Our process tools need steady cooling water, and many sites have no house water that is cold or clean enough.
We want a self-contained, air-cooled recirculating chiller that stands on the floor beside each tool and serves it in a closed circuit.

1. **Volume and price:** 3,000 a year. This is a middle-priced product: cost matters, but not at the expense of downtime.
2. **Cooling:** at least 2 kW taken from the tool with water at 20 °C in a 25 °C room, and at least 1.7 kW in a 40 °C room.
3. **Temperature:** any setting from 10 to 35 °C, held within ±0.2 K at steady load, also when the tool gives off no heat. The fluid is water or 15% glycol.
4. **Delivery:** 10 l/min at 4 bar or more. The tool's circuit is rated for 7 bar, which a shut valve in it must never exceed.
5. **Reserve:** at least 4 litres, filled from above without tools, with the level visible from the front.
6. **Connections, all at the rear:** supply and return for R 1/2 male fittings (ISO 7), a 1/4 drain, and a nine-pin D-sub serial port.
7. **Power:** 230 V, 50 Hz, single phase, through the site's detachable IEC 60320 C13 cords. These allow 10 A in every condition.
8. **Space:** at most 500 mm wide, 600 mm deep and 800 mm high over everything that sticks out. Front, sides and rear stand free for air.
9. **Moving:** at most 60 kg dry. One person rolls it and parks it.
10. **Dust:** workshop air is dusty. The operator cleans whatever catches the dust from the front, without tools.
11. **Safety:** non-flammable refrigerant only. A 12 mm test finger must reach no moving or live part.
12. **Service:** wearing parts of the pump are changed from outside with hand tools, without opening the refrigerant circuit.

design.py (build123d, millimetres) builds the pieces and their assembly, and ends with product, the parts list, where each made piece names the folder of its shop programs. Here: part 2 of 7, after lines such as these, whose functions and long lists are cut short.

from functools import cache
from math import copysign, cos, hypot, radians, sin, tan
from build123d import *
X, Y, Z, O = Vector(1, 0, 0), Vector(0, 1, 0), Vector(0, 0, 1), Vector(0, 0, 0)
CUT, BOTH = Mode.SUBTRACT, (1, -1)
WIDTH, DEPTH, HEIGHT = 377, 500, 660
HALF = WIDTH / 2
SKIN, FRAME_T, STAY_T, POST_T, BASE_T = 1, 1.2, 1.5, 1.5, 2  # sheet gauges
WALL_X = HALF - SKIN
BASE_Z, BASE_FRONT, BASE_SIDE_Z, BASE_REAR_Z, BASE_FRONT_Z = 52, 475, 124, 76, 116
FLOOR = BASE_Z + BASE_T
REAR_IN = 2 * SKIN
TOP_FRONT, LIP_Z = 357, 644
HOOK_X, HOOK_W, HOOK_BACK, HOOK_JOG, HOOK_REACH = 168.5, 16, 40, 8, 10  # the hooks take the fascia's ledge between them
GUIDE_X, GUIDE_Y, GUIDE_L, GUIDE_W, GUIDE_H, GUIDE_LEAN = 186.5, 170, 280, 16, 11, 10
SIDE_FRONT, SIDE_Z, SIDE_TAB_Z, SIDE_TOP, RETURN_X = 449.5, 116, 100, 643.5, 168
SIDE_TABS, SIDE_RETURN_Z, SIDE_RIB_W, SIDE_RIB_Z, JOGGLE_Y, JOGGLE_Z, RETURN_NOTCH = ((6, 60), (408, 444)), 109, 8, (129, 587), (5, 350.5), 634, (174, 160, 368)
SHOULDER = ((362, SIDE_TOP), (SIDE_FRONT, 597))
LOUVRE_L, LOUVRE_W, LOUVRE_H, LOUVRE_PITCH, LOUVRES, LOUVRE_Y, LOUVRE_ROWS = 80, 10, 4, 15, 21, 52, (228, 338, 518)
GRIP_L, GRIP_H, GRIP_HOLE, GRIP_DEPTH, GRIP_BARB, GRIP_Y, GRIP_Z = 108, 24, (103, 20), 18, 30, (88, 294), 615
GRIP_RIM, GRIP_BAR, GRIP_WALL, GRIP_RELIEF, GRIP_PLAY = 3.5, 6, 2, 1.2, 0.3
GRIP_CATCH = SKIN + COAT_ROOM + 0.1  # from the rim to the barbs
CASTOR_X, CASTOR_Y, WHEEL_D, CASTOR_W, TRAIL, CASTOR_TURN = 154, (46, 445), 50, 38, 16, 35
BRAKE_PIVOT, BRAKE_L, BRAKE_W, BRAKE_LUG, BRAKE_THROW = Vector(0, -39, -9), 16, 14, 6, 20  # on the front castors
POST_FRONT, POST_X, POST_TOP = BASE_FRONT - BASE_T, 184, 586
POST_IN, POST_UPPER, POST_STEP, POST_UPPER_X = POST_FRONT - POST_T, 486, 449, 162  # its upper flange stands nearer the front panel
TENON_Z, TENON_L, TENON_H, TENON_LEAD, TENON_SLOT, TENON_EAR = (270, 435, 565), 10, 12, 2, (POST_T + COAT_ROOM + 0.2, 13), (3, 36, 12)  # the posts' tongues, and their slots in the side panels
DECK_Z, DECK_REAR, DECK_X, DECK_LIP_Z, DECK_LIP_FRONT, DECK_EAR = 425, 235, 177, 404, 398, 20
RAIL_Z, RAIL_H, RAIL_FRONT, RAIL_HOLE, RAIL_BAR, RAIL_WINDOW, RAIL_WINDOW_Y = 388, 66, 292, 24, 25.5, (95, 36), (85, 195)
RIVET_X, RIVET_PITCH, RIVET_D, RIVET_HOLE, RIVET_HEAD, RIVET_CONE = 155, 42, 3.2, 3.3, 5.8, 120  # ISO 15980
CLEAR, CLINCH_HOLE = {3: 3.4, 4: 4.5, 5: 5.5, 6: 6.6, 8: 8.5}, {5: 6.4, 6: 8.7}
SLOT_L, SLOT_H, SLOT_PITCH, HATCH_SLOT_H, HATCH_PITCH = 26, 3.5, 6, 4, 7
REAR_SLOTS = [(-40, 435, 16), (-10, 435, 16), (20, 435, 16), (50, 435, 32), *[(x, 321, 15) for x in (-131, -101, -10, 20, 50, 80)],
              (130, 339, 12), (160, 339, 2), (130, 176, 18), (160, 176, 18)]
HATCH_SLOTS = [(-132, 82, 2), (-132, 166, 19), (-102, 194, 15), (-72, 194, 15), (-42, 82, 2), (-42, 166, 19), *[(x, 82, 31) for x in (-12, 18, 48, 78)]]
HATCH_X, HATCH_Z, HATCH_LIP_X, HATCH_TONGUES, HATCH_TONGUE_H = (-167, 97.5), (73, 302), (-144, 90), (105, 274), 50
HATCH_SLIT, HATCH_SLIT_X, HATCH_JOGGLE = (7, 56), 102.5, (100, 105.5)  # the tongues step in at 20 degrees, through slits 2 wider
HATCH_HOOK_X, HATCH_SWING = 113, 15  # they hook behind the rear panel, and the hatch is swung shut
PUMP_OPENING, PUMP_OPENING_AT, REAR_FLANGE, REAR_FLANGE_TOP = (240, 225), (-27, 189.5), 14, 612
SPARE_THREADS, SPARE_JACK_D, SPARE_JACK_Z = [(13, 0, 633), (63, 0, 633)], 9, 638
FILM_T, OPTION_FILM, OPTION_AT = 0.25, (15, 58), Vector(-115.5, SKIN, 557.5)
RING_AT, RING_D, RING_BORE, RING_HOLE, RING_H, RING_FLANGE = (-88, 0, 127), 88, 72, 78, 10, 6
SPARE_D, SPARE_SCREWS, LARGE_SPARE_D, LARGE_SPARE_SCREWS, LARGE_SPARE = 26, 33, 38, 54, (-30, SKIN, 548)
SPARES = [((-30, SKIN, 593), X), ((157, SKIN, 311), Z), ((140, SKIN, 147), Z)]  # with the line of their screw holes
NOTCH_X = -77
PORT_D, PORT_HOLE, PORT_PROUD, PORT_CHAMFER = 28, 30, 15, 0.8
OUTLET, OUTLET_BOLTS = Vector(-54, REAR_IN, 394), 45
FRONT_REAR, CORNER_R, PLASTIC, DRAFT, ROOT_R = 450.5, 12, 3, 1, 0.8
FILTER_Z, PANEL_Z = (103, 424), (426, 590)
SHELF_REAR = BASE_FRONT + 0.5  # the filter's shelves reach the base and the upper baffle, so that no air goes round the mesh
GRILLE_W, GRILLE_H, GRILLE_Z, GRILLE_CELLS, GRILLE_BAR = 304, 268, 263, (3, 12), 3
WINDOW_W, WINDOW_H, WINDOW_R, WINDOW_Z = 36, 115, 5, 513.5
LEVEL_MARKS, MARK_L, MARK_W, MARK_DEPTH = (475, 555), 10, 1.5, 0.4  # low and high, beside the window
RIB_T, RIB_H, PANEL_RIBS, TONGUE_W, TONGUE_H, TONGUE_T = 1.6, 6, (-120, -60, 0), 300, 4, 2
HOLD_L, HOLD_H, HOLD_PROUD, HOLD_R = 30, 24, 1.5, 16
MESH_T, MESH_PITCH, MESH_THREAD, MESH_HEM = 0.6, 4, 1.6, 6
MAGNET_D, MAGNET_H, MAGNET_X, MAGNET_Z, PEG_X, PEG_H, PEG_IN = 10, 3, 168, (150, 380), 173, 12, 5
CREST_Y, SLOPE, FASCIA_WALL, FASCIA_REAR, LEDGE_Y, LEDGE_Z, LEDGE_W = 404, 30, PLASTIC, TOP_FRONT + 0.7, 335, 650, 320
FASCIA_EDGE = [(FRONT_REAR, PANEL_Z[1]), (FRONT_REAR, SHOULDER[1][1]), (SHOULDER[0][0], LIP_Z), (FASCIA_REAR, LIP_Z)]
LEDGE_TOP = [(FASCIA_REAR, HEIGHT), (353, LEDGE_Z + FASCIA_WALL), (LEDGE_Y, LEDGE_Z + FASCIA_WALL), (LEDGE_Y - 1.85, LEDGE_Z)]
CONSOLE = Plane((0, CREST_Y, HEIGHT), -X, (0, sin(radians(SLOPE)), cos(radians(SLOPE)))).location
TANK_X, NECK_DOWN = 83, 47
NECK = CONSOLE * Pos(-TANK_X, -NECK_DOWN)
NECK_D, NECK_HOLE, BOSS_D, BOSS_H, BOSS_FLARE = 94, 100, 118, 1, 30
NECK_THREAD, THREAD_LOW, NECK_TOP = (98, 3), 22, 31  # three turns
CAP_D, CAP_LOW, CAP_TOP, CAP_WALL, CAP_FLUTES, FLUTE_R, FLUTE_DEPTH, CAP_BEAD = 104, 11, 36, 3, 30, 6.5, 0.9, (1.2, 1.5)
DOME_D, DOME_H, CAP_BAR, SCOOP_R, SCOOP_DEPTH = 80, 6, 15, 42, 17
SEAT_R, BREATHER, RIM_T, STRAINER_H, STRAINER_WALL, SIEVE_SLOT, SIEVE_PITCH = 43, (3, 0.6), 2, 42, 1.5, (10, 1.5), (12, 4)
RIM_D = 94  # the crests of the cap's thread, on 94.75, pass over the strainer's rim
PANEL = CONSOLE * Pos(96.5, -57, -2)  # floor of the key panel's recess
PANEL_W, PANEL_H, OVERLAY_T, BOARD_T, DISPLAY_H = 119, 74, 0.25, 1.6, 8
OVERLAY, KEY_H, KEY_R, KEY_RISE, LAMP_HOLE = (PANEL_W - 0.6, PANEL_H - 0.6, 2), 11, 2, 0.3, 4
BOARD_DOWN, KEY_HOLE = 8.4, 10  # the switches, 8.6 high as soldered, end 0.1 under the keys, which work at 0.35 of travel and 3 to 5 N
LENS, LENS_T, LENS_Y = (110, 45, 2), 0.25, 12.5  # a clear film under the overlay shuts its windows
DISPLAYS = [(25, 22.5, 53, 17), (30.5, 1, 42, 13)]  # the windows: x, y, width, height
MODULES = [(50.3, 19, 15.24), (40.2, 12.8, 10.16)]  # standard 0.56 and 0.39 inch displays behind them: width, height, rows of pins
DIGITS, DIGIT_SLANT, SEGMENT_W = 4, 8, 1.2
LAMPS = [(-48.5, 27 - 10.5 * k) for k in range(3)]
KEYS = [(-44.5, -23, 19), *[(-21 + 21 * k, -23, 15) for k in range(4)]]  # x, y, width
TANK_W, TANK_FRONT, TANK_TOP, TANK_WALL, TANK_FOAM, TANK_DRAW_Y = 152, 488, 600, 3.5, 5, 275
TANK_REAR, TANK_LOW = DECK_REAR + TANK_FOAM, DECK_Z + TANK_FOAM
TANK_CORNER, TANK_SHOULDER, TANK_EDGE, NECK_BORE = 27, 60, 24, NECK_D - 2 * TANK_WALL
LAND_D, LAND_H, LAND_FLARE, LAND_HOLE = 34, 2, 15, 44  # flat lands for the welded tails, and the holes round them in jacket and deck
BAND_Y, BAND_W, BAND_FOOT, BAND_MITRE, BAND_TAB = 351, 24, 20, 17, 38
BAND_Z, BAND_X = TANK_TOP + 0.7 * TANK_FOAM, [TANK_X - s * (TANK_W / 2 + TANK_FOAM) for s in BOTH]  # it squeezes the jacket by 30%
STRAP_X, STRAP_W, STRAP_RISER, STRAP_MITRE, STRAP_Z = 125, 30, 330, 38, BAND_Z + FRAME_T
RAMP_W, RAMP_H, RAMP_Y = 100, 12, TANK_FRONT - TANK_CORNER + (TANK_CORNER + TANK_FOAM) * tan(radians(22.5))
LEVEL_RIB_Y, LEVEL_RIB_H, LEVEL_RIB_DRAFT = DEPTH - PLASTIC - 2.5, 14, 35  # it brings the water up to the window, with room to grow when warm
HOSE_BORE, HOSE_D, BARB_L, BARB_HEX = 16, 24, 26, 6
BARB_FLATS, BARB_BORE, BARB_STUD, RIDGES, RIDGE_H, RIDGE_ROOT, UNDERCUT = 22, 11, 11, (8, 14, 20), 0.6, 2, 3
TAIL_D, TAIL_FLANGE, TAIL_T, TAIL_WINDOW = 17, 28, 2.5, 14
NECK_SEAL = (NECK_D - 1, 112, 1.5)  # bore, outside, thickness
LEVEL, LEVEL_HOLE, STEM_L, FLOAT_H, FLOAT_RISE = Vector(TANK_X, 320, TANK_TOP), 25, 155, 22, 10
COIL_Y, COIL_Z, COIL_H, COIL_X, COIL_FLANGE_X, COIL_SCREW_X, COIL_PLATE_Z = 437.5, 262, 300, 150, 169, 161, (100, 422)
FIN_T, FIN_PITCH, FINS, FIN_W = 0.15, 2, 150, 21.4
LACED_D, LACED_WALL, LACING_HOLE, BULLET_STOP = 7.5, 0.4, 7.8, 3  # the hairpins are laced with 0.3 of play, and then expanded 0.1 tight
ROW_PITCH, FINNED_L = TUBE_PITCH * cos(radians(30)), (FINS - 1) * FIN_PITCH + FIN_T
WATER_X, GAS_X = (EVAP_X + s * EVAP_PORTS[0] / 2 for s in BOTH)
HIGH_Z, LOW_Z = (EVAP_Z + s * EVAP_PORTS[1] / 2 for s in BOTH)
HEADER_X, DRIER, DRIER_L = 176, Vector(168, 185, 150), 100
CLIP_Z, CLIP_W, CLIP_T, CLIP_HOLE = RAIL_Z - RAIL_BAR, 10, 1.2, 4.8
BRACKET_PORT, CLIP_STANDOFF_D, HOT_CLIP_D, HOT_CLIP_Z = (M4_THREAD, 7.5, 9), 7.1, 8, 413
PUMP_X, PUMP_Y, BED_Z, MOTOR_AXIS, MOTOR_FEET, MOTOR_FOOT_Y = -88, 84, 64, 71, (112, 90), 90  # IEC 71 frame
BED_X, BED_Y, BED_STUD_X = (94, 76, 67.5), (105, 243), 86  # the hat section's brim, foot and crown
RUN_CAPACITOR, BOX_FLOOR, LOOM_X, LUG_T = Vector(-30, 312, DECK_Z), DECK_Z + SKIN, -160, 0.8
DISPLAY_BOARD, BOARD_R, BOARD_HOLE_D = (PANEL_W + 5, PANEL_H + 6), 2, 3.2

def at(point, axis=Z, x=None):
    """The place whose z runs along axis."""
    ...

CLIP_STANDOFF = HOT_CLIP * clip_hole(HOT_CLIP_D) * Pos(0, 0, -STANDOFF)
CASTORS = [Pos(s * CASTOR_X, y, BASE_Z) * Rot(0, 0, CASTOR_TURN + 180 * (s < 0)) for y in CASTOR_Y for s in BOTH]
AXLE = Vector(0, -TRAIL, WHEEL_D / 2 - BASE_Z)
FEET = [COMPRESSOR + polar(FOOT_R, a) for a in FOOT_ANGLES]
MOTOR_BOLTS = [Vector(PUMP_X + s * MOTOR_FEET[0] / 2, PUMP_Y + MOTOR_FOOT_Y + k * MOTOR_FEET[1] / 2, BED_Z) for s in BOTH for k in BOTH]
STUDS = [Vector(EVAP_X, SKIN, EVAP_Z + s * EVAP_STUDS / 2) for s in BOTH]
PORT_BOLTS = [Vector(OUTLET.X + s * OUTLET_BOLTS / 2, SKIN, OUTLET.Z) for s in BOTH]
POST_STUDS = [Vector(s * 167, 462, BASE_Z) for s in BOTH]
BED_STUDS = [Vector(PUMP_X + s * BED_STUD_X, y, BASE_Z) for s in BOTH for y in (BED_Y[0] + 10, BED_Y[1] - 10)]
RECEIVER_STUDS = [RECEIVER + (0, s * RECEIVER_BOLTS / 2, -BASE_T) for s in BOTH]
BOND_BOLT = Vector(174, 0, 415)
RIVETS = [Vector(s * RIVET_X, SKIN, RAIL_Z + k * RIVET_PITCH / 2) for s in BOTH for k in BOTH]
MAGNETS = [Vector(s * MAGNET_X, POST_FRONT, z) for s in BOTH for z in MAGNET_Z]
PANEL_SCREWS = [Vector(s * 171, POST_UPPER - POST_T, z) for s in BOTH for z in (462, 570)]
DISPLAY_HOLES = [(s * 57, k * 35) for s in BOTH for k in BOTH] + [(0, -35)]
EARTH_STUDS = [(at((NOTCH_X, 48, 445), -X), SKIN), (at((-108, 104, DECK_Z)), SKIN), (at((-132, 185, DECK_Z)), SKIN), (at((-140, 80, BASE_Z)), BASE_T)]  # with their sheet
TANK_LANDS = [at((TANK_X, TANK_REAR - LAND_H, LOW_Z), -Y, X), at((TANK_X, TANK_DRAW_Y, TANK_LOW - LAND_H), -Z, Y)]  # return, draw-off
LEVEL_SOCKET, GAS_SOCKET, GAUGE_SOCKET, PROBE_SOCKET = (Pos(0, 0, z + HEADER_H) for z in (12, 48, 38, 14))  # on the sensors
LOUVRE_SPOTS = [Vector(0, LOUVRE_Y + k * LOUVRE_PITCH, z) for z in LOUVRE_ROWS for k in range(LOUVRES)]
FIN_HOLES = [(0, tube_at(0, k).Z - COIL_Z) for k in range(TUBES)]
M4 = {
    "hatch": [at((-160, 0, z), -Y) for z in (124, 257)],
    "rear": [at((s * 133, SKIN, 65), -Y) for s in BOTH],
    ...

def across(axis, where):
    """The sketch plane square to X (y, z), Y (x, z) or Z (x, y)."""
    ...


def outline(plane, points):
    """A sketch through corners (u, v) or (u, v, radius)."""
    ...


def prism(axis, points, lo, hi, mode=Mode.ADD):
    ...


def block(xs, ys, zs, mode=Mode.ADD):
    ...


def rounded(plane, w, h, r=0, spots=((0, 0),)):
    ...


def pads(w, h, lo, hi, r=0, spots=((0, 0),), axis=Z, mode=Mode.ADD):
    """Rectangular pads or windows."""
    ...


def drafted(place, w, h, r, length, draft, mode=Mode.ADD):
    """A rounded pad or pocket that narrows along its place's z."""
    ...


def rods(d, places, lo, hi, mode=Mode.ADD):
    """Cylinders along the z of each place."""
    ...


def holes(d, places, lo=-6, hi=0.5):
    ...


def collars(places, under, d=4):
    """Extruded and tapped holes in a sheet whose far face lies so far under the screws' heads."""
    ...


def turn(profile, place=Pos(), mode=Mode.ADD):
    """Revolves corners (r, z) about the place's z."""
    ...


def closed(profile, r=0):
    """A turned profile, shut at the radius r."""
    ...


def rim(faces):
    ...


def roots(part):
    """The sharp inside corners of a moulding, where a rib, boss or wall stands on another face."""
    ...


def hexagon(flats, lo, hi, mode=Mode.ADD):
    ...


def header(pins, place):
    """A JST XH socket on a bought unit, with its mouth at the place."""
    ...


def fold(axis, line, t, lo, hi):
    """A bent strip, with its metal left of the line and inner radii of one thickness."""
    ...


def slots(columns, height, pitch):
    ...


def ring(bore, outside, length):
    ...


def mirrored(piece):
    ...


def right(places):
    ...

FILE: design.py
# ---------------------------------------------------------------- frame

def make_base():
    with BuildPart() as part:
        fold(Y, [(-WALL_X, BASE_SIDE_Z), (-WALL_X, BASE_Z), (WALL_X, BASE_Z), (WALL_X, BASE_SIDE_Z)], BASE_T, REAR_IN + 5, BASE_FRONT - 5)
        fold(X, [(REAR_IN, BASE_REAR_Z), (REAR_IN, BASE_Z), (BASE_FRONT, BASE_Z), (BASE_FRONT, BASE_FRONT_Z)], BASE_T, 5 - WALL_X, WALL_X - 5)
        for s in BOTH:  # the walls close the corners above the reliefs, and step down under the filter
            wall = (s * WALL_X, s * (WALL_X - BASE_T))
            block(wall, (REAR_IN + 2, BASE_FRONT), (BASE_Z + 5, BASE_SIDE_Z))
            block(wall, (SIDE_FRONT - 2, BASE_FRONT), (SIDE_TAB_Z, BASE_SIDE_Z), CUT)
        block((2.3 - WALL_X, WALL_X - 2.3), (POST_FRONT, BASE_FRONT), (BASE_Z + 5, SIDE_TAB_Z))
        holes(4, M4["rear"] + M4["side foot"])
        holes(CLEAR[4], M4["coil low"])
        holes(CLEAR[8], CASTORS, 0, BASE_T)
        holes(6, FEET)  # clinch studs, flush above the castors
        holes(5, BED_STUDS + RECEIVER_STUDS, 0, BASE_T)
        holes(4, [*POST_STUDS, EARTH_STUDS[3][0]], 0, BASE_T)
    return part.part


def make_right_post():
    rear, lower_top, upper_low = FRONT_REAR, POST_STEP - 2, POST_STEP + 2
    tenon = [(rear, TENON_H / 2), (rear - TENON_L / 2, TENON_H / 2), (rear - TENON_L, TENON_H / 2 - TENON_LEAD)]
    with BuildPart() as part:
        fold(Z, [(POST_X, rear), (POST_X, POST_FRONT), (COIL_X, POST_FRONT)], POST_T, FLOOR + 6, lower_top)
        fold(Z, [(POST_X, rear), (POST_X, POST_UPPER), (POST_UPPER_X, POST_UPPER)], POST_T, upper_low, POST_TOP)
        block((POST_X - POST_T, POST_X), (rear, POST_FRONT - 3), (lower_top, upper_low))
        for z in TENON_Z:  # the side panel slides forward onto them
            prism(X, [(y, z + s * h) for s in BOTH for y, h in tenon[::s]], POST_X - POST_T, POST_X)
        fold(X, [(455, FLOOR), (POST_FRONT, FLOOR), (POST_FRONT, FLOOR + 10)], POST_T, COIL_X, POST_X - 4)
        block((COIL_X, POST_UPPER_X), (POST_IN, POST_FRONT), (DECK_Z - 2, lower_top), CUT)  # room for the tank
        holes(CLEAR[4], right(M4["coil low"] + M4["coil high"] + M4["deck"] + [at(p, -Y) for p in PANEL_SCREWS]))
        holes(CLEAR[4], POST_STUDS, 0, 5)
        pads(2.5, PEG_H, POST_IN, POST_FRONT, 0, [(PEG_X, GRILLE_Z)], Y, CUT)
    return part.part


def make_left_post():
    return mirrored(make_right_post())


def make_deck():
    edge = DECK_X - 3
    with BuildPart() as part:
        fold(X, [(POST_IN - 3, DECK_Z), (DECK_REAR, DECK_Z), (DECK_REAR, DECK_LIP_Z)], FRAME_T, -edge, edge)
        fold(Y, [(DECK_X, DECK_LIP_Z), (DECK_X, DECK_Z), (-DECK_X, DECK_Z), (-DECK_X, DECK_LIP_Z)], FRAME_T, DECK_REAR + 3, DECK_LIP_FRONT)
        for s in BOTH:  # ears for the posts
            fold(X, [(POST_IN - DECK_EAR, DECK_Z - FRAME_T), (POST_IN, DECK_Z - FRAME_T), (POST_IN, DECK_Z + DECK_EAR)], FRAME_T, s * POST_UPPER_X, s * edge)
        fold(X, [(RAMP_Y + RAMP_H, DECK_Z + RAMP_H), (RAMP_Y, DECK_Z), (RAMP_Y - RAMP_H, DECK_Z)], FRAME_T, TANK_X - RAMP_W / 2, TANK_X + RAMP_W / 2)  # the tank's front stop
        collars(M4["deck"], POST_T + FRAME_T)
        collars(M4["rail"] + M4["strap"] + M4["band"], 2 * FRAME_T)
        collars(M4["box floor"], SKIN + FRAME_T)
        holes(CLEAR[4], M4["stay arm"])
        holes(CLIP_STANDOFF_D, [CLIP_STANDOFF], 0, FRAME_T)
        holes(LAND_HOLE, [(TANK_X, TANK_DRAW_Y, DECK_Z)])
        holes(CLEAR[8], [RUN_CAPACITOR])
    return part.part


def make_rail():
    outer, low, high = DECK_X + FRAME_T, -RAIL_H / 2, RAIL_H / 2
    with BuildPart() as part:
        fold(Z, [(RIVET_X - 8, REAR_IN), (outer, REAR_IN), (outer, RAIL_FRONT)], FRAME_T, low, high)
        block((RIVET_X - 8, outer), (REAR_IN, 16), (-8, 8), CUT)  # room for the side panel's screw
        block((168, outer), (REAR_IN, 16), (BOND_BOLT.Z - RAIL_Z - 5, high), CUT)
        pads(*RAIL_WINDOW, DECK_X, outer, 5, [(y, 0) for y in RAIL_WINDOW_Y], X, CUT)  # air to the louvres
        holes(CLEAR[4], [at((outer, p.position.Y, s * RAIL_HOLE), X) for p in right(M4["rail"]) for s in BOTH])
        holes(CLIP_HOLE, [at((outer, DRIER.Y, -RAIL_BAR), X)])
        holes(RIVET_HOLE, [at(p - Z * RAIL_Z, -Y) for p in RIVETS[:2]])
    return part.part


def make_tank_strap():
    with BuildPart() as part:
        fold(X, [(DECK_REAR, DECK_LIP_Z), (DECK_REAR, STRAP_Z - STRAP_MITRE), (DECK_REAR + STRAP_MITRE, STRAP_Z), (STRAP_RISER, STRAP_Z),
                 (STRAP_RISER, LEDGE_Z - FRAME_T), (STRAP_RISER + 21, LEDGE_Z - FRAME_T)], FRAME_T, STRAP_X - STRAP_W / 2, STRAP_X + STRAP_W / 2)
        holes(CLEAR[4], M4["strap"])
        collars(M4["fascia"][:1], FASCIA_WALL + FRAME_T)
    return part.part


def make_tank_band():
    """It draws the tank down on the deck and holds it sideways; the strap is spot welded to its tab."""
    (near, far), rear, flare = BAND_X, BAND_Y - BAND_W / 2, DECK_Z + 7
    with BuildPart() as part:
        fold(Y, [(near - BAND_FOOT, DECK_Z), (near, DECK_Z), (near, BAND_Z - BAND_MITRE), (near + BAND_MITRE, BAND_Z), (far - BAND_MITRE, BAND_Z), (far, BAND_Z - BAND_MITRE),
                 (far, flare + DECK_X - far), (DECK_X, flare), (DECK_X, DECK_LIP_Z)], FRAME_T, rear, rear + BAND_W)
        block((STRAP_X - STRAP_W / 2, STRAP_X + STRAP_W / 2), (rear - BAND_TAB, rear), (BAND_Z, STRAP_Z))
        holes(CLEAR[4], M4["band"])
    return part.part


def make_pump_bed():
    half = list(zip(BED_X, (FLOOR, FLOOR, BED_Z - STAY_T)))
    with BuildPart() as part:
        fold(Y, [(PUMP_X - s * x, z) for s in BOTH for x, z in half[::s]], STAY_T, *BED_Y)
        holes(CLEAR[5], BED_STUDS, 0, BASE_T + STAY_T)
        holes(CLINCH_HOLE[6], MOTOR_BOLTS)
    return part.part


# ---------------------------------------------------------------- panels

def rivet_head(d):
    """A countersunk head, from its rim down to the diameter d."""
    return [(RIVET_HEAD / 2, 0), (d / 2, (d - RIVET_HEAD) / 2 / tan(radians(RIVET_CONE / 2)))]


def make_rear_panel():
    edge, top = WALL_X - 0.5, HEIGHT - 3
    with BuildPart() as part:
        fold(Z, [(-edge, REAR_FLANGE), (-edge, SKIN), (edge, SKIN), (edge, REAR_FLANGE)], SKIN, BASE_SIDE_Z + 8, REAR_FLANGE_TOP)
        block((3 - edge, edge - 3), (SKIN, REAR_IN), (BASE_Z + 1, top))
        block((-HALF, NOTCH_X + 2.5), (0, 20), (DECK_Z - 2.5, HEIGHT), CUT)  # the electrical box fills this corner
        fold(Z, [(NOTCH_X, 27), (NOTCH_X, SKIN), (NOTCH_X + 10, SKIN)], SKIN, DECK_Z + 22, LIP_Z + 2)
        fold(X, [(20, DECK_Z), (SKIN, DECK_Z), (SKIN, DECK_Z - 10)], SKIN, -RETURN_X, NOTCH_X - 3)
        pads(*PUMP_OPENING, 0, 3, 2, [PUMP_OPENING_AT], Y, CUT)
        pads(*HATCH_SLIT, 0, 3, 0, [(HATCH_SLIT_X, z) for z in HATCH_TONGUES], Y, CUT)
        holes(PORT_HOLE, [at(OUTLET, Y), at((WATER_X, REAR_IN, HIGH_Z), Y)])
        holes(SPARE_D, [at(p, -Y) for p, _ in SPARES])
        holes(4, [at(Vector(p) + way * (s * SPARE_SCREWS / 2), -Y) for p, way in SPARES for s in BOTH])
        holes(LARGE_SPARE_D, [at(LARGE_SPARE, -Y)])
        holes(7, [at(Vector(LARGE_SPARE) + X * (s * LARGE_SPARE_SCREWS / 2), -Y) for s in BOTH])
        holes(CLEAR[5], [at(p, -Y) for p in STUDS + PORT_BOLTS])
        holes(CLEAR[4], M4["rear"] + M4["box side"])
        collars(M4["hatch"] + M4["side rear"][:5] + M4["top"][:1] + [at(p, -Y) for p in SPARE_THREADS], REAR_IN)
        holes(CLINCH_HOLE[5], [at(BOND_BOLT, -Y)])
        for p in RIVETS:
            turn(closed([*rivet_head(RIVET_HOLE), (RIVET_HOLE / 2, -SKIN)]), at(p, -Y), CUT)
        slots(REAR_SLOTS, SLOT_H, SLOT_PITCH)
    return part.part


def make_hatch():
    (x0, x1), (z0, z1), (start, end) = HATCH_X, HATCH_Z, HATCH_JOGGLE
    with BuildPart() as part:
        prism(Y, [(x0, z0, 2), (x1, z0, 2), (x1, z1 - 3), (x0, z1 - 3, 2)], 0, SKIN)
        fold(X, [(10, z1 - 0.5), (0, z1 - 0.5), (0, z1 - 5)], SKIN, *HATCH_LIP_X)
        for z in HATCH_TONGUES:
            fold(Z, [(x1, 0), (start, 0), (end, REAR_IN), (HATCH_HOOK_X, REAR_IN)], SKIN, z - HATCH_TONGUE_H / 2, z + HATCH_TONGUE_H / 2)
        holes(RING_HOLE, [at(RING_AT, -Y)])
        holes(CLEAR[4], M4["hatch"])
        slots(HATCH_SLOTS, HATCH_SLOT_H, HATCH_PITCH)
    return part.part


def make_hatch_ring():
    r0, r1, groove = RING_BORE / 2, RING_D / 2, RING_HOLE / 2
    with BuildPart() as part:
        turn([(r0, -3), (groove + 0.5, -3), (groove + 1.5, -SKIN), (groove, -SKIN), (groove, 0), (r1, 0), (r1, RING_FLANGE, 3),
              (groove + 1, RING_FLANGE), (groove + 1, RING_H, 1.9), (r0, RING_H, 1.9)])
    return part.part


def make_small_film():
    return ring(0, SPARE_D + 16, FILM_T)


def make_large_film():
    with BuildPart() as part:
        pads(LARGE_SPARE_SCREWS + 12, LARGE_SPARE_D + 4, 0, FILM_T, 5)
    return part.part


def make_option_film():
    with BuildPart() as part:
        pads(*OPTION_FILM, 0, FILM_T, 2)
    return part.part


def make_hole_plug():
    """It shuts the spare jack's hole."""
    r = SPARE_JACK_D / 2
    with BuildPart() as part:
        turn(closed([(r - 0.5, -SKIN - 1.5), (r + 0.3, -SKIN), (r, -SKIN), (r, 0), (r + 0.7, 0), (r + 0.7, 0.6, 0.4), (r / 2, 0.6, 0.4), (r / 2, -SKIN)]))
    return part.part


def louvre_hood(top):
    """What lies under a louvre's face: cut along its front edge, falling to the other three."""
    half, out = LOUVRE_L / 2, LOUVRE_W / 2
    with BuildPart() as part:
        prism(Z, [(top + 2, -out), (top, -out), (top - LOUVRE_H, out), (top + 2, out)], -half, half)
        prism(Y, [(top + 2, -half), (top, -half), (top - LOUVRE_H, LOUVRE_H - half), (top - LOUVRE_H, half - LOUVRE_H), (top, half), (top + 2, half)], -out, out, Mode.INTERSECT)
    return part.part


@cache
def side_panel():
    (rear_tab, front_tab), (start, end), inset, edge = SIDE_TABS, JOGGLE_Y, HALF - SKIN - 0.2, 2.5 * SKIN
    (ear_w, ear_l, ear_top), rib = TENON_EAR, HALF - SIDE_RIB_W
    hood, hollow = louvre_hood(WALL_X).split(Plane.YZ.offset(HALF), Keep.BOTTOM), louvre_hood(HALF)
    with BuildPart() as part:
        prism(X, [(edge, SIDE_RETURN_Z), (rear_tab[0], SIDE_RETURN_Z), (rear_tab[0], SIDE_TAB_Z, 2), (rear_tab[1], SIDE_TAB_Z, 5), (rear_tab[1], SIDE_Z, 3),
                  (front_tab[0], SIDE_Z, 3), (front_tab[0], SIDE_TAB_Z, 5), (front_tab[1], SIDE_TAB_Z, 5), (front_tab[1], SIDE_Z), (SIDE_FRONT, SIDE_Z), *SHOULDER[::-1],
                  (end + 1.5, SIDE_TOP), (end + 1.5, JOGGLE_Z), (start - 1.5, JOGGLE_Z), (start - 1.5, SIDE_TOP), (edge, SIDE_TOP)], WALL_X, HALF)
        fold(Y, [(HALF, JOGGLE_Z - 4), (HALF, JOGGLE_Z + 3), (inset, SIDE_TOP), (inset, HEIGHT - 4)], SKIN, start, end)  # joggle under the top cover
        fold(Z, [(RETURN_X, 0), (HALF, 0), (HALF, 3)], SKIN, SIDE_RETURN_Z, SIDE_TOP)
        fillet(part.edges().filter_by(Axis.Y).group_by(Axis.X)[0], 5)
        block((WALL_X, HALF), (SIDE_FRONT - edge, SIDE_FRONT), (SIDE_RIB_Z[0] - SKIN, SIDE_RIB_Z[1] + SKIN), CUT)
        fold(Z, [(HALF, SIDE_FRONT - SIDE_RIB_W), (HALF, SIDE_FRONT), (HALF - SIDE_RIB_W, SIDE_FRONT)], SKIN, *SIDE_RIB_Z)  # stiffens the front edge
        for z in TENON_Z:  # the rib widens round each slot
            prism(Y, [(rib, z - ear_l / 2), (rib - ear_w, z - ear_top / 2), (rib - ear_w, z + ear_top / 2), (rib, z + ear_l / 2)], SIDE_FRONT - SKIN, SIDE_FRONT)
        pads(*TENON_SLOT, SIDE_FRONT - SKIN, SIDE_FRONT, 0, [(POST_X - POST_T / 2, z) for z in TENON_Z], Y, CUT)
        with Locations(*LOUVRE_SPOTS):
            add(hood)
            add(hollow, mode=CUT)
        pads(*GRIP_HOLE, WALL_X, HALF, 1, [(y, GRIP_Z) for y in GRIP_Y], X, CUT)
        holes(CLEAR[4], right(M4["side rear"] + M4["side foot"]))
    return part.part


def make_right_side():
    panel, (x, low, high) = side_panel(), RETURN_NOTCH
    with BuildPart() as part:
        add(panel)
        prism(Y, [(RETURN_X, low), (x, low + 4), (x, high - 6), (RETURN_X, high)], 0, SKIN, CUT)  # clears the slots
        holes(CLEAR[5], [at(BOND_BOLT, -Y)])
    return part.part


def make_left_side():
    return mirrored(side_panel())


def make_top_cover():
    with BuildPart() as part:
        fold(Y, [(HALF, LIP_Z), (HALF, HEIGHT), (-HALF, HEIGHT), (-HALF, LIP_Z)], SKIN, 2.5, TOP_FRONT)
        fold(X, [(20, HEIGHT), (0, HEIGHT), (0, LIP_Z)], SKIN, 2.5 - HALF, HALF - 2.5)
        block((0.2 - WALL_X, WALL_X - 0.2), (0, SKIN), (LIP_Z, HEIGHT - 2.5))  # closed corners
        for s in BOTH:
            block((s * WALL_X, s * HALF), (0.5, 3), (LIP_Z, HEIGHT - 2.5))
        holes(CLEAR[4], M4["top"])
    return part.part


def make_cover_hook():
    """Spot welded under the top cover's front edge, at y = 0; its tongue wedges under the fascia."""
    under = -FASCIA_WALL - 0.1
    with BuildPart() as part:
        fold(X, [(-HOOK_BACK, -SKIN), (-2 * HOOK_JOG, -SKIN), (-HOOK_JOG, under), (HOOK_REACH / 2, under), (HOOK_REACH + 2, under - 2)], SKIN, -HOOK_W / 2, HOOK_W / 2)
    return part.part


def make_cover_guide():
    """Spot welded under the top cover; the side panel's upper edge stands between its leaning leg and the cover's lip."""
    with BuildPart() as part:
        fold(Y, [(-GUIDE_H * tan(radians(GUIDE_LEAN)), -GUIDE_H), (0, 0), (-GUIDE_W, 0)], SKIN, -GUIDE_L / 2, GUIDE_L / 2)
    return part.part

def make_grip():
    """A snap-in flush pull. Its upper bar stands out further, for the fingers; y is up."""
    (w, h), top, inward = (v - GRIP_PLAY for v in GRIP_HOLE), GRIP_H / 2, Rot(180, 0, 0)
    with BuildPart() as part:
        drafted(Pos(), GRIP_L, GRIP_H, 4.5, GRIP_BAR, 2)
        prism(X, [(-GRIP_H, GRIP_RIM), (0, GRIP_RIM, 6), (4.5, GRIP_BAR, 4), (GRIP_H, GRIP_BAR), (GRIP_H, GRIP_DEPTH), (-GRIP_H, GRIP_DEPTH)], -GRIP_L, GRIP_L, CUT)
        fillet(rim(part.faces().filter_by(lambda f: f.normal_at().Z > 0.5)), 1.8)
        drafted(inward, w, h, 3, GRIP_DEPTH, DRAFT)
        with BuildPart(mode=CUT) as relief:  # it cores out the rim, and lets it seat on the sheet
            drafted(Pos(), w + 2 * GRIP_RELIEF, h + 2 * GRIP_RELIEF, 3 + GRIP_RELIEF, GRIP_RIM / 2, DRAFT)
            drafted(Pos(), w, h, 3, GRIP_RIM / 2, -DRAFT, CUT)
            fillet(relief.edges().group_by(Axis.Z)[-1], 0.5)
            drafted(Pos(), GRIP_BARB + 2, 2 * h, 0, GRIP_RIM / 2, -60, CUT)
        fillet(part.edges().group_by(Axis.Z)[0], 2.5)
        with BuildPart(mode=CUT) as pocket:
            drafted(Pos(0, 0, GRIP_WALL - GRIP_DEPTH), w - 2 * GRIP_WALL - 0.5, h - 2 * GRIP_WALL - 0.5, 1, GRIP_DEPTH + GRIP_BAR, -DRAFT)
            fillet(pocket.edges().group_by(Axis.Z)[0], ROOT_R)
        for s in BOTH:  # barbs behind the sheet
            prism(X, [(s * (h / 2 - 0.5), -GRIP_CATCH), (s * (h / 2 + 0.6), -GRIP_CATCH), (s * (h / 2 - 0.5), -7)], -GRIP_BARB / 2, GRIP_BARB / 2)
    return part.part


# ---------------------------------------------------------------- front mouldings

def fascia_form(inset):
    """The console's outer form, or the room inside it. It draws square to the slope."""
    front, low = DEPTH - inset, PANEL_Z[1] - 25
    crest = (CREST_Y - inset * tan(radians(SLOPE / 2)), HEIGHT - inset)
    half = [HALF - inset - (n + 30) * tan(radians(DRAFT)) for n in (-160, 10)]
    with BuildPart() as part:
        prism(X, [(330, low), (front, low), (front, crest[1] - (front - crest[0]) * tan(radians(SLOPE))), (*crest, 12 - inset), (330, crest[1])], -200, 200)
        sides = outline(Plane(CONSOLE * Plane.XZ.location), [(-half[0], -160), (half[0], -160), (half[1], 10), (-half[1], 10)])
        extrude(sides, 200, both=True, mode=Mode.INTERSECT)
        fillet([e for e in part.faces().sort_by(Axis.Y)[-1].edges() if abs(e.center().X) > 100], CORNER_R - inset)
        roof = [e for f in part.faces() if f.normal_at().Z > 0.5 for e in f.edges()]
        fillet([e for e in roof if abs(e.center().X) > 100 or e.center().Y > front - 1], 6 - inset)
    return part.part


def filler_boss(inset):
    """The land round the filler, which rises out of the flat top, or the hollow under it."""
    flare, depth = tan(radians(BOSS_FLARE)), 14
    r, top = BOSS_D / 2 - inset * tan(radians(45 - BOSS_FLARE / 2)), BOSS_H - inset
    with BuildPart() as part:
        turn(closed([(r, top, 0.8), (r + depth * flare, top - depth)]), NECK * Rot(0, 0, -90))
        block((0, HALF), (FASCIA_REAR, DEPTH - FASCIA_WALL - 0.5), (PANEL_Z[1], 2 * HEIGHT), Mode.INTERSECT)
    return part.part


def make_fascia():
    outside, room = ([form(inset) for form in (fascia_form, filler_boss)] for inset in (0, FASCIA_WALL))
    rear, under, bosses = FASCIA_REAR, HEIGHT - FASCIA_WALL, [PANEL * Pos(*p) for p in DISPLAY_HOLES]
    with BuildPart() as part:
        add(outside)
        fillet(roots(part), 0.5)
        add(room, mode=CUT)
        holes(NECK_HOLE, [NECK], -20, 2)
        prism(X, [(320, 550), (510, 550), (510, PANEL_Z[1]), *FASCIA_EDGE, (rear, 670), (320, 670)], -WIDTH, WIDTH, CUT)
        prism(X, [(rear + 4, HEIGHT), LEDGE_TOP[0], (*LEDGE_TOP[1], 1.5), *LEDGE_TOP[2:], (354.6, LEDGE_Z, 4), (rear + 1.6, under, 1.5), (rear + 4, under)],
              -LEDGE_W / 2, LEDGE_W / 2)  # ledge under the top cover
        for screw in M4["fascia"]:
            extrude(rounded(Plane(screw.position - Z * (FASCIA_WALL / 2), X, Plane(CONSOLE).z_dir), CLEAR[4], 6, 2), 5, both=True, mode=CUT)
        drafted(PANEL * Rot(180, 0, 0), PANEL_W + 9, PANEL_H + 9, 6, FASCIA_WALL, 30)  # key panel
        drafted(PANEL * Pos(0, 0, 3) * Rot(180, 0, 0), PANEL_W + 6, PANEL_H + 6, 5, 3, 45, CUT)
        for boss in bosses:
            turn(closed([(3.85, 1 - FASCIA_WALL), (3.85, -FASCIA_WALL), (3, -FASCIA_WALL, ROOT_R), (2.9, -BOARD_DOWN)]), boss)
        holes(2.3, bosses, -BOARD_DOWN, -1)
        extrude(rounded(Plane(PANEL), LENS[0] + 0.6, LENS[1] + 0.6, LENS[2], [(0, LENS_Y)]), -LENS_T, mode=CUT)
        for (x, y, w, _), (_, h, _) in zip(DISPLAYS, MODULES):
            extrude(rounded(Plane(PANEL), w, h + 1, 0.5, [(x, y)]), -FASCIA_WALL, mode=CUT)
        holes(LAMP_HOLE, [PANEL * Pos(*p) for p in LAMPS])
        holes(KEY_HOLE, [PANEL * Pos(x, y) for x, y, _ in KEYS])
    return part.part


def key_domes(z, mode=Mode.ADD):
    for x, y, w in KEYS:
        drafted(Pos(x, y, z), w + 2 * KEY_RISE, KEY_H + 2 * KEY_RISE, KEY_R + KEY_RISE, KEY_RISE, 45, mode)


def make_overlay():
    with BuildPart() as part:
        pads(*OVERLAY[:2], 0, OVERLAY_T, OVERLAY[2])
        key_domes(OVERLAY_T)
        key_domes(0, CUT)
        for x, y, w, h in DISPLAYS:
            pads(w, h, 0, OVERLAY_T, 1, [(x, y)], mode=CUT)
        holes(LAMP_HOLE, LAMPS, 0, OVERLAY_T)
    return part.part


def make_lens():
    with BuildPart() as part:
        pads(*LENS[:2], 0, LENS_T, LENS[2])
    return part.part


def make_neck_seal():
    """Stuck under the console, it grips the tank's neck: what is spilt runs off outside."""
    return ring(*NECK_SEAL)


def make_display_board():
    with BuildPart() as part:
        pads(*DISPLAY_BOARD, 0, BOARD_T, BOARD_R)
        holes(BOARD_HOLE_D, DISPLAY_HOLES, 0, BOARD_T)
    return part.part


def display(w, h):
    """A seven-segment module of two pairs of slanted digits."""
    pitch, bar, lean, face = (w - 2) / DIGITS, h * 0.25, tan(radians(DIGIT_SLANT)), DISPLAY_H
    step = bar + SEGMENT_W + 0.4
    with BuildPart() as part:
        pads(w, h, 0, face)
        with BuildSketch(Plane.XY.offset(face)):
            Rectangle(0.4, h)
            with GridLocations(pitch, 0, DIGITS, 1):
                with Locations(*[(k * step * lean, k * step) for k in (-1, 0, 1)]):
                    Rectangle(bar, SEGMENT_W)
                with Locations(*[((s + k * lean) * step / 2, k * step / 2) for s in BOTH for k in BOTH]):
                    Rectangle(SEGMENT_W, bar, -DIGIT_SLANT)
                with Locations((step / 2 + SEGMENT_W, -step)):
                    Circle(SEGMENT_W / 2)
        extrude(amount=-SEGMENT_W, mode=CUT)
    return part.part


def make_large_display():
    return display(*MODULES[0][:2])


def make_small_display():
    return display(*MODULES[1][:2])


def make_lamp():
    with BuildPart() as part:
        turn([(0, 0), (1.8, 0), (1.8, DISPLAY_H, 1), (0, DISPLAY_H)])
    return part.part


def front_plan(inset):
    """The plan of the front mouldings, which draw toward +y."""
    wide, narrow = (HALF - inset - (y - FRONT_REAR) * tan(radians(DRAFT)) for y in (FRONT_REAR, DEPTH - inset))
    return [(-wide, FRONT_REAR), (wide, FRONT_REAR), (narrow, DEPTH - inset, CORNER_R - inset), (-narrow, DEPTH - inset, CORNER_R - inset)]


def front_shelf(z, way, rear):
    """A drafted wall across a front moulding, from its edge at z inward."""
    lean, inner = (DEPTH - rear) * tan(radians(DRAFT / 2)), DEPTH - PLASTIC
    root = z + way * (RIB_T + 0.2)
    with BuildPart() as part:
        prism(Z, front_plan(1), z - 5, z + 5)
        prism(X, [(DEPTH, z), (inner, z), (rear, z + way * lean), (rear, root - way * lean), (inner, root, ROOT_R), (inner, root + 2 * way), (DEPTH, root + 2 * way)],
              -HALF, HALF, Mode.INTERSECT)
    return part.part


def on_front(x, z):
    """A place on the inside of the front wall; z runs into the cabinet, y up."""
    return at((x, DEPTH - PLASTIC, z), -Y, X)


def make_front_panel():
    (low, top), inner = PANEL_Z, DEPTH - PLASTIC
    lip, reach = front_shelf(low, 1, TANK_FRONT + 2), inner - POST_UPPER
    face, back = inner - 0.2, inner - 0.2 - TONGUE_T
    with BuildPart() as part:
        prism(Z, front_plan(0), low, top)
        prism(Z, front_plan(PLASTIC), low, top, CUT)
        add(lip)
        for x in PANEL_RIBS:
            drafted(on_front(x, (low + top) / 2 - 2), RIB_T, top - low - 20, 0.7, RIB_H, DRAFT / 2)
        for p in PANEL_SCREWS:
            turn(closed([(3.6, 0), (3.5, reach)]), on_front(p.X, p.Z))
        fillet(roots(part).filter_by_position(Axis.Z, low + 5, top), ROOT_R)
        for p in PANEL_SCREWS:
            turn(closed([(1.33, -1.3, 0.5), (1.45, reach)]), on_front(p.X, p.Z), CUT)
        prism(X, [(inner + 1, top - 9), (inner + 1, top), (face, top, 0.2), (face, top + TONGUE_H, 1), (back, top + TONGUE_H), (back, top, 2), (inner, top - 5, 2), (inner, top - 9)],
              -TONGUE_W / 2, TONGUE_W / 2)  # a tongue keeps the fascia's edge in line
        pads(WINDOW_W, WINDOW_H, inner, DEPTH, WINDOW_R, [(TANK_X, WINDOW_Z)], Y, CUT)  # shows the level in the tank
        for z in LEVEL_MARKS:
            drafted(at((TANK_X - WINDOW_W / 2 - MARK_L + 2, DEPTH, z), -Y, X), MARK_L, MARK_W, 0.6, MARK_DEPTH, 45, CUT)
    return part.part


def finger_hold(s, inset):
    """The swelling at a lower corner of the filter, or the hollow behind it."""
    low, rear = FILTER_Z[0], FRONT_REAR
    sections = [outline(across(X, s * (x - inset)), [(rear, low), (rear + HOLD_L + grow, low), (rear + HOLD_L + grow, low + HOLD_H + grow, HOLD_R + grow), (rear, low + HOLD_H + grow + 1)])
                for x, grow in ((HALF - 1, 4 - inset / 3), (HALF + HOLD_PROUD, -inset / 3))]
    with BuildPart() as part:
        loft(sections, ruled=True)
        prism(Z, front_plan(inset - HOLD_PROUD + 0.1), *FILTER_Z, Mode.INTERSECT)
    return part.part


def grille_pocket(dx, dz):
    """The room between the ribs that stand behind the grille's bars."""
    with BuildPart() as part:
        drafted(Pos(), dx - RIB_T, dz - RIB_T, 1.2, RIB_H, -DRAFT / 2)
        fillet(part.edges().group_by(Axis.Z)[0], 0.5)
    return part.part


def make_filter_frame():
    shelves = [front_shelf(z, way, SHELF_REAR) for z, way in zip(FILTER_Z, BOTH)]
    holds, hollows = ([finger_hold(s, inset) for s in BOTH] for inset in (0, PLASTIC))
    (columns, rows), reach, r = GRILLE_CELLS, DEPTH - PLASTIC - POST_FRONT, MAGNET_D / 2
    dx, dz = (GRILLE_W + GRILLE_BAR) / columns, (GRILLE_H + GRILLE_BAR) / rows
    cells = [((i - (columns - 1) / 2) * dx, GRILLE_Z + (k - (rows - 1) / 2) * dz) for i in range(columns) for k in range(rows)]
    pocket = grille_pocket(dx, dz)
    with BuildPart() as part:
        prism(Z, front_plan(0), *FILTER_Z)
        add(holds)
        prism(Z, front_plan(PLASTIC), *FILTER_Z, CUT)
        add(hollows, mode=CUT)
        add(shelves)
        for p in MAGNETS:
            turn(closed([(r + 1.3, 0), (r + 1.05, reach - 0.3)]), on_front(p.X, p.Z))
        for s in BOTH:  # pegs in the posts' slots carry its weight
            drafted(on_front(s * PEG_X, GRILLE_Z), RIB_T + 0.2, PEG_H, 0.7, reach + PEG_IN, DRAFT / 2)
        drafted(on_front(0, GRILLE_Z), columns * dx + RIB_T, rows * dz + RIB_T, 1.2 + RIB_T, RIB_H, DRAFT / 2)
        fillet(roots(part).filter_by_position(Axis.Z, FILTER_Z[0] + 5, FILTER_Z[1] - 5), ROOT_R)
        with Locations(*[on_front(*p) for p in cells]):
            add(pocket, mode=CUT)
        for p in MAGNETS:
            turn(closed([(r - 0.7, -0.5, ROOT_R), (r - 0.4, reach - MAGNET_H), (r, reach - MAGNET_H), (r, reach)]), on_front(p.X, p.Z), CUT)
        pads(dx - GRILLE_BAR, dz - GRILLE_BAR, DEPTH - PLASTIC, DEPTH, 1, cells, Y, CUT)
    return part.part


def make_filter_mesh():
    columns, rows = GRILLE_CELLS[0], int(GRILLE_H / MESH_PITCH)
    gaps = [((i - (columns - 1) / 2) * GRILLE_W / columns, (k - (rows - 1) / 2) * MESH_PITCH) for i in range(columns) for k in range(rows)]
    with BuildPart() as part:
        with BuildSketch():
            Rectangle(GRILLE_W + 2 * MESH_HEM, GRILLE_H + 2 * MESH_HEM)
            with Locations(*gaps):
                Rectangle(GRILLE_W / columns - MESH_THREAD, MESH_PITCH - MESH_THREAD, mode=CUT)
        extrude(amount=MESH_T)
    return part.part


def make_magnet():
    return ring(0, MAGNET_D, MAGNET_H)


# ---------------------------------------------------------------- castors

def make_castor_stem():
    with BuildPart() as part:
        hexagon(14, -4, 0)
        rods(8, [O], -22, 14)
    return part.part


def make_castor_hood():
    axle, r = at(AXLE, X), WHEEL_D / 2
    with BuildPart() as part:
        rods(WHEEL_D + 3.4, [axle], -CASTOR_W / 2, CASTOR_W / 2)
        prism(Y, [(s * x, *rest) for s in BOTH for x, *rest in ((CASTOR_W / 2 - 1, 5), (CASTOR_W / 2 - 1, AXLE.Z - 10, 6))[::s]], -WHEEL_D, WHEEL_D, Mode.INTERSECT)
        for s in BOTH:
            holes(2 * r + 1, [axle], s * 8, s * CASTOR_W)
        rods(15, [O], -30, -4)
        holes(8.1, [O], -22.1, 0)
        holes(18, [O], -4, 2)
        holes(6.1, [axle], -10, 10)
    return part.part


def make_brake_hood():
    hood, pivot = make_castor_hood(), at(BRAKE_PIVOT, X)
    with BuildPart() as part:
        add(hood)
        for s in BOTH:
            holes(BRAKE_LUG + 3, [pivot], s * BRAKE_LUG / 2, s * (BRAKE_W + 1) / 2)
        rods(BRAKE_LUG + 1, [pivot], -BRAKE_LUG / 2, BRAKE_LUG / 2)
        holes(3.1, [pivot], -BRAKE_LUG, BRAKE_LUG)
    return part.part


def make_brake_pedal():
    r = BRAKE_LUG / 2
    with BuildPart() as part:
        prism(X, [(r, -r, 2.5), (r, r, 2.5), (-BRAKE_L, r + 1, 1), (-BRAKE_L, r - 1.5, 1), (-r, -r)], -BRAKE_W / 2, BRAKE_W / 2)
        pads(BRAKE_LUG + 0.1, 2 * BRAKE_LUG, -BRAKE_LUG, BRAKE_LUG, mode=CUT)
        rods(3, [at(O, X)], -BRAKE_W / 2, BRAKE_W / 2)
    return part.part


def make_castor_wheels():
    r, w = WHEEL_D / 2, CASTOR_W / 2
    half = [(3, 8.2), (r, 8.2, 1), (r, w, 2.5), (r - 4, w), (r - 5, w - 1), (0, w - 0.2)]
    with BuildPart() as part:
        turn([(p[0], -p[1], *p[2:]) for p in half[::-1]] + half)
    return part.part


# ---------------------------------------------------------------- tank

def tank_section(x, inset):
    rear, front, low, top, corner = TANK_REAR + inset, TANK_FRONT - inset, TANK_LOW + inset, TANK_TOP - inset, TANK_CORNER - inset
    return outline(across(X, x), [(rear, low, corner), (front, low, corner), (front, top, corner), (rear, top, TANK_SHOULDER - inset)])


def tank_body(inset):
    lean = TANK_W / 2 * tan(radians(DRAFT))
    with BuildPart() as part:
        loft([tank_section(TANK_X + k * (TANK_W / 2 - inset), inset + lean * abs(k)) for k in (-1, 0, 1)], ruled=True)
        ends = part.faces().sort_by(Axis.X)
        fillet(ends[0].edges() + ends[-1].edges(), TANK_EDGE - inset)
    return part.part


def tank_form(inset):
    """The tank's outside, or the room in it, where it stands in the cabinet. It parts at its middle in x."""
    body, neck, crest = tank_body(inset), NECK_D / 2 - inset, NECK_THREAD[0] / 2 - inset
    margin, land = 3 - inset * tan(radians(45 - LEVEL_RIB_DRAFT / 2)), LAND_D / 2 - inset * tan(radians(45 - LAND_FLARE / 2))
    with BuildPart() as part:
        add(body)
        drafted(at((TANK_X, LEVEL_RIB_Y - inset, WINDOW_Z), -Y, X), WINDOW_W + 2 * margin, WINDOW_H + 2 * margin, WINDOW_R + margin, LEVEL_RIB_H, -LEVEL_RIB_DRAFT)
        rods(2 * neck, [NECK], -80, NECK_TOP)
        fillet([e for e in part.edges(Select.NEW) if e.center().Z < TANK_TOP + 1], 3 + inset)
        turn(closed([(neck, CAP_LOW + 2), (crest, THREAD_LOW - 2), (crest, NECK_TOP + inset)]), NECK)
        for place in TANK_LANDS:
            turn(closed([(land + (20 - inset) * tan(radians(LAND_FLARE)), -20), (land, -inset, 2 - inset / 2)]), place * Rot(0, 0, 45))
            if inset:
                fillet(part.edges(Select.NEW), LAND_H)
    return part.part


def make_tank():
    outside, room = tank_form(0), tank_form(TANK_WALL)
    with BuildPart() as part:
        with Locations(NECK.inverse()):
            add(outside)
            add(room, mode=CUT)
            holes(LEVEL_HOLE, [LEVEL])
            holes(TAIL_D, TANK_LANDS)
    return part.part


def tail_bore(mode=Mode.ADD):
    turn(closed([(BARB_BORE / 2 - 0.3, -TANK_WALL - 2), (BARB_BORE / 2, TAIL_T + BARB_L)]), Rot(0, 0, 90), mode)


def make_tank_tail():
    """Spin welded to the tank. Its inner end is shut and has two side windows: the return sends no jet at the float, and the draw-off pulls no vortex."""
    r, end = TAIL_D / 2, -TANK_WALL - TAIL_WINDOW
    with BuildPart() as part:
        turn([(0, TAIL_T + BARB_L), *barb_profile(TAIL_T)[:-1], (HOSE_BORE / 2, TAIL_T, ROOT_R), (TAIL_FLANGE / 2, TAIL_T - 0.2), (TAIL_FLANGE / 2, 0.2), (r, 0), (r, -TANK_WALL),
              (r - 0.3, end - TAIL_T + 0.3, 1), (0, end - TAIL_T)], Rot(0, 0, 90))
        tail_bore(CUT)
        for s in BOTH:
            drafted(at(Z * (end + TAIL_WINDOW / 2), X * s, Y), BARB_BORE, TAIL_WINDOW, 1, r, -DRAFT, CUT)
    return part.part


def jacket_openings():
    """Room in the tank's jacket for the neck, the level rib, the level switch and both tails."""
    with BuildPart() as part:
        rods(NECK_D + 7, [NECK * Rot(0, 0, 90)], -70, 0)
        rods(LAND_HOLE, [p * Rot(0, 0, 45) for p in (*TANK_LANDS, Pos(LEVEL))], -20, 10)
        pads(WINDOW_W + 18, WINDOW_H + 20, TANK_FRONT - 8, DEPTH, WINDOW_R + 8, [(TANK_X, WINDOW_Z)], Y)
    return part.part


@cache
def make_right_tank_jacket():
    """Half of the foam shell that keeps the cold tank from sweating; x = 0 is the tank's middle."""
    outside, tank, openings = tank_body(-TANK_FOAM), tank_body(0), jacket_openings()
    with BuildPart() as part:
        with Locations(X * -TANK_X):
            add(outside)
            add([tank, openings], mode=CUT)
        split(bisect_by=Plane.YZ)
    return part.part


def make_left_tank_jacket():
    return mirrored(make_right_tank_jacket())


def cap_form(inset):
    """The domed cap with two finger scoops beside a bar, or the room under the dome."""
    r, bar, crown = CAP_D / 2, CAP_BAR / 2 - inset, CAP_TOP + DOME_H - inset
    low, high = crown - SCOOP_DEPTH - 2, CAP_TOP + 2 * DOME_H
    lean = (high - low) * tan(radians(5))
    wall = [(SEAT_R + 0.5, CAP_LOW), (SEAT_R, CAP_TOP - inset, ROOT_R)] if inset else [(r + 0.5, CAP_LOW), (r, CAP_TOP, 2.5)]
    with BuildPart() as part:
        turn(closed([*wall, (DOME_D / 2, CAP_TOP - inset, 10), (DOME_D / 4, crown, 125)]), Rot(0, 0, 90))
        with BuildPart(mode=CUT) as scoops:
            with Locations((0, 0, CAP_TOP + DOME_H - SCOOP_DEPTH + SCOOP_R)):
                Sphere(SCOOP_R + inset)
            pads(CAP_D * 2, CAP_D * 2, high, high + CAP_D * 2, mode=CUT)
            prism(X, [(bar + lean, low), (bar, high), (-bar, high), (-bar - lean, low)], -r, r, CUT)
            fillet(scoops.edges().filter_by_position(Axis.Z, low, high - 1), 2 + inset)
        fillet(part.edges(Select.NEW), 1.2)
    return part.part


def make_cap():
    outside, room = cap_form(0), cap_form(CAP_WALL)
    bore, seat, bead = NECK_THREAD[0] / 2, NECK_TOP + RIM_T, CAP_D / 2 + CAP_BEAD[0]
    with BuildPart() as part:
        add(outside)
        add(room, mode=CUT)
        turn(closed([(bore + 0.6, CAP_LOW), (bore + 0.4, THREAD_LOW - 0.5), (bore, THREAD_LOW), (bore, seat, ROOT_R)], SEAT_R - 1), mode=CUT)
        with Locations((0, 0, (CAP_LOW + CAP_TOP) / 2)), PolarLocations(CAP_D / 2 + FLUTE_R - FLUTE_DEPTH, CAP_FLUTES):
            Cone(FLUTE_R - 0.5, FLUTE_R + 0.2, CAP_TOP - CAP_LOW + 2, mode=CUT)
        turn(closed([(bead, CAP_LOW), (bead - 0.1, CAP_LOW + CAP_BEAD[1], 0.5)], bore + 1), Rot(0, 0, 90))
        drafted(Pos(bore - 5, 0, seat - 0.1), 8, BREATHER[0], 1, BREATHER[1], 30, CUT)  # the tank breathes across the seat and along the thread
    return part.part


def strainer_profile(inset):
    r, floor = NECK_BORE / 2 - 0.5 - inset, inset - STRAINER_H
    return [(0, floor), (r - 3, floor, 3 - inset), (r, inset, 1 + inset)]


def make_strainer():
    edge, (dx, dy) = RIM_D / 2, SIEVE_PITCH
    *room, (mouth, _, _) = strainer_profile(STRAINER_WALL)
    sieve = [(i * dx, k * dy) for i in range(-2, 3) for k in range(-8, 9) if hypot(abs(i) * dx + SIEVE_SLOT[0] / 2, k * dy) < mouth - 6]
    with BuildPart() as part:
        turn([*strainer_profile(0), (edge, 0), (edge, RIM_T), (mouth, RIM_T, 1), *room[::-1]])
        pads(*SIEVE_SLOT, -STRAINER_H, STRAINER_WALL - STRAINER_H, 0.6, sieve, mode=CUT)
    return part.part


def make_level_stem():
    plug, low = LEVEL_HOLE / 2, 3 - STEM_L
    high = low + FLOAT_H + FLOAT_RISE
    with BuildPart() as part:
        turn([(0, 12), (5, 12), (5, 3), (plug + 4, 3), (plug + 4, 0), (plug, 0), (plug, -TANK_WALL), (plug + 0.5, -TANK_WALL), (plug - 1, -9), (4, -9), (4, high + 2), (7, high + 2), (7, high), (4, high), (4, low), (7, low), (7, -STEM_L), (0, -STEM_L)])
        header(2, LEVEL_SOCKET)
    return part.part


def make_float():
    return ring(8.6, LEVEL_HOLE - 2, FLOAT_H)


# ---------------------------------------------------------------- condenser and fan

def make_fin_pack():
    """The fins of one row of tubes."""
    with BuildPart() as part:
        with Locations(*[(0, 0, k * FIN_PITCH + FIN_T / 2) for k in range(FINS)]):
            Box(FIN_W, COIL_H, FIN_T)
        rods(LACING_HOLE + 2 * FIN_T, FIN_HOLES, 0, FINNED_L)  # the collars space the fins
        holes(LACING_HOLE, FIN_HOLES, 0, FINNED_L)
    return part.part
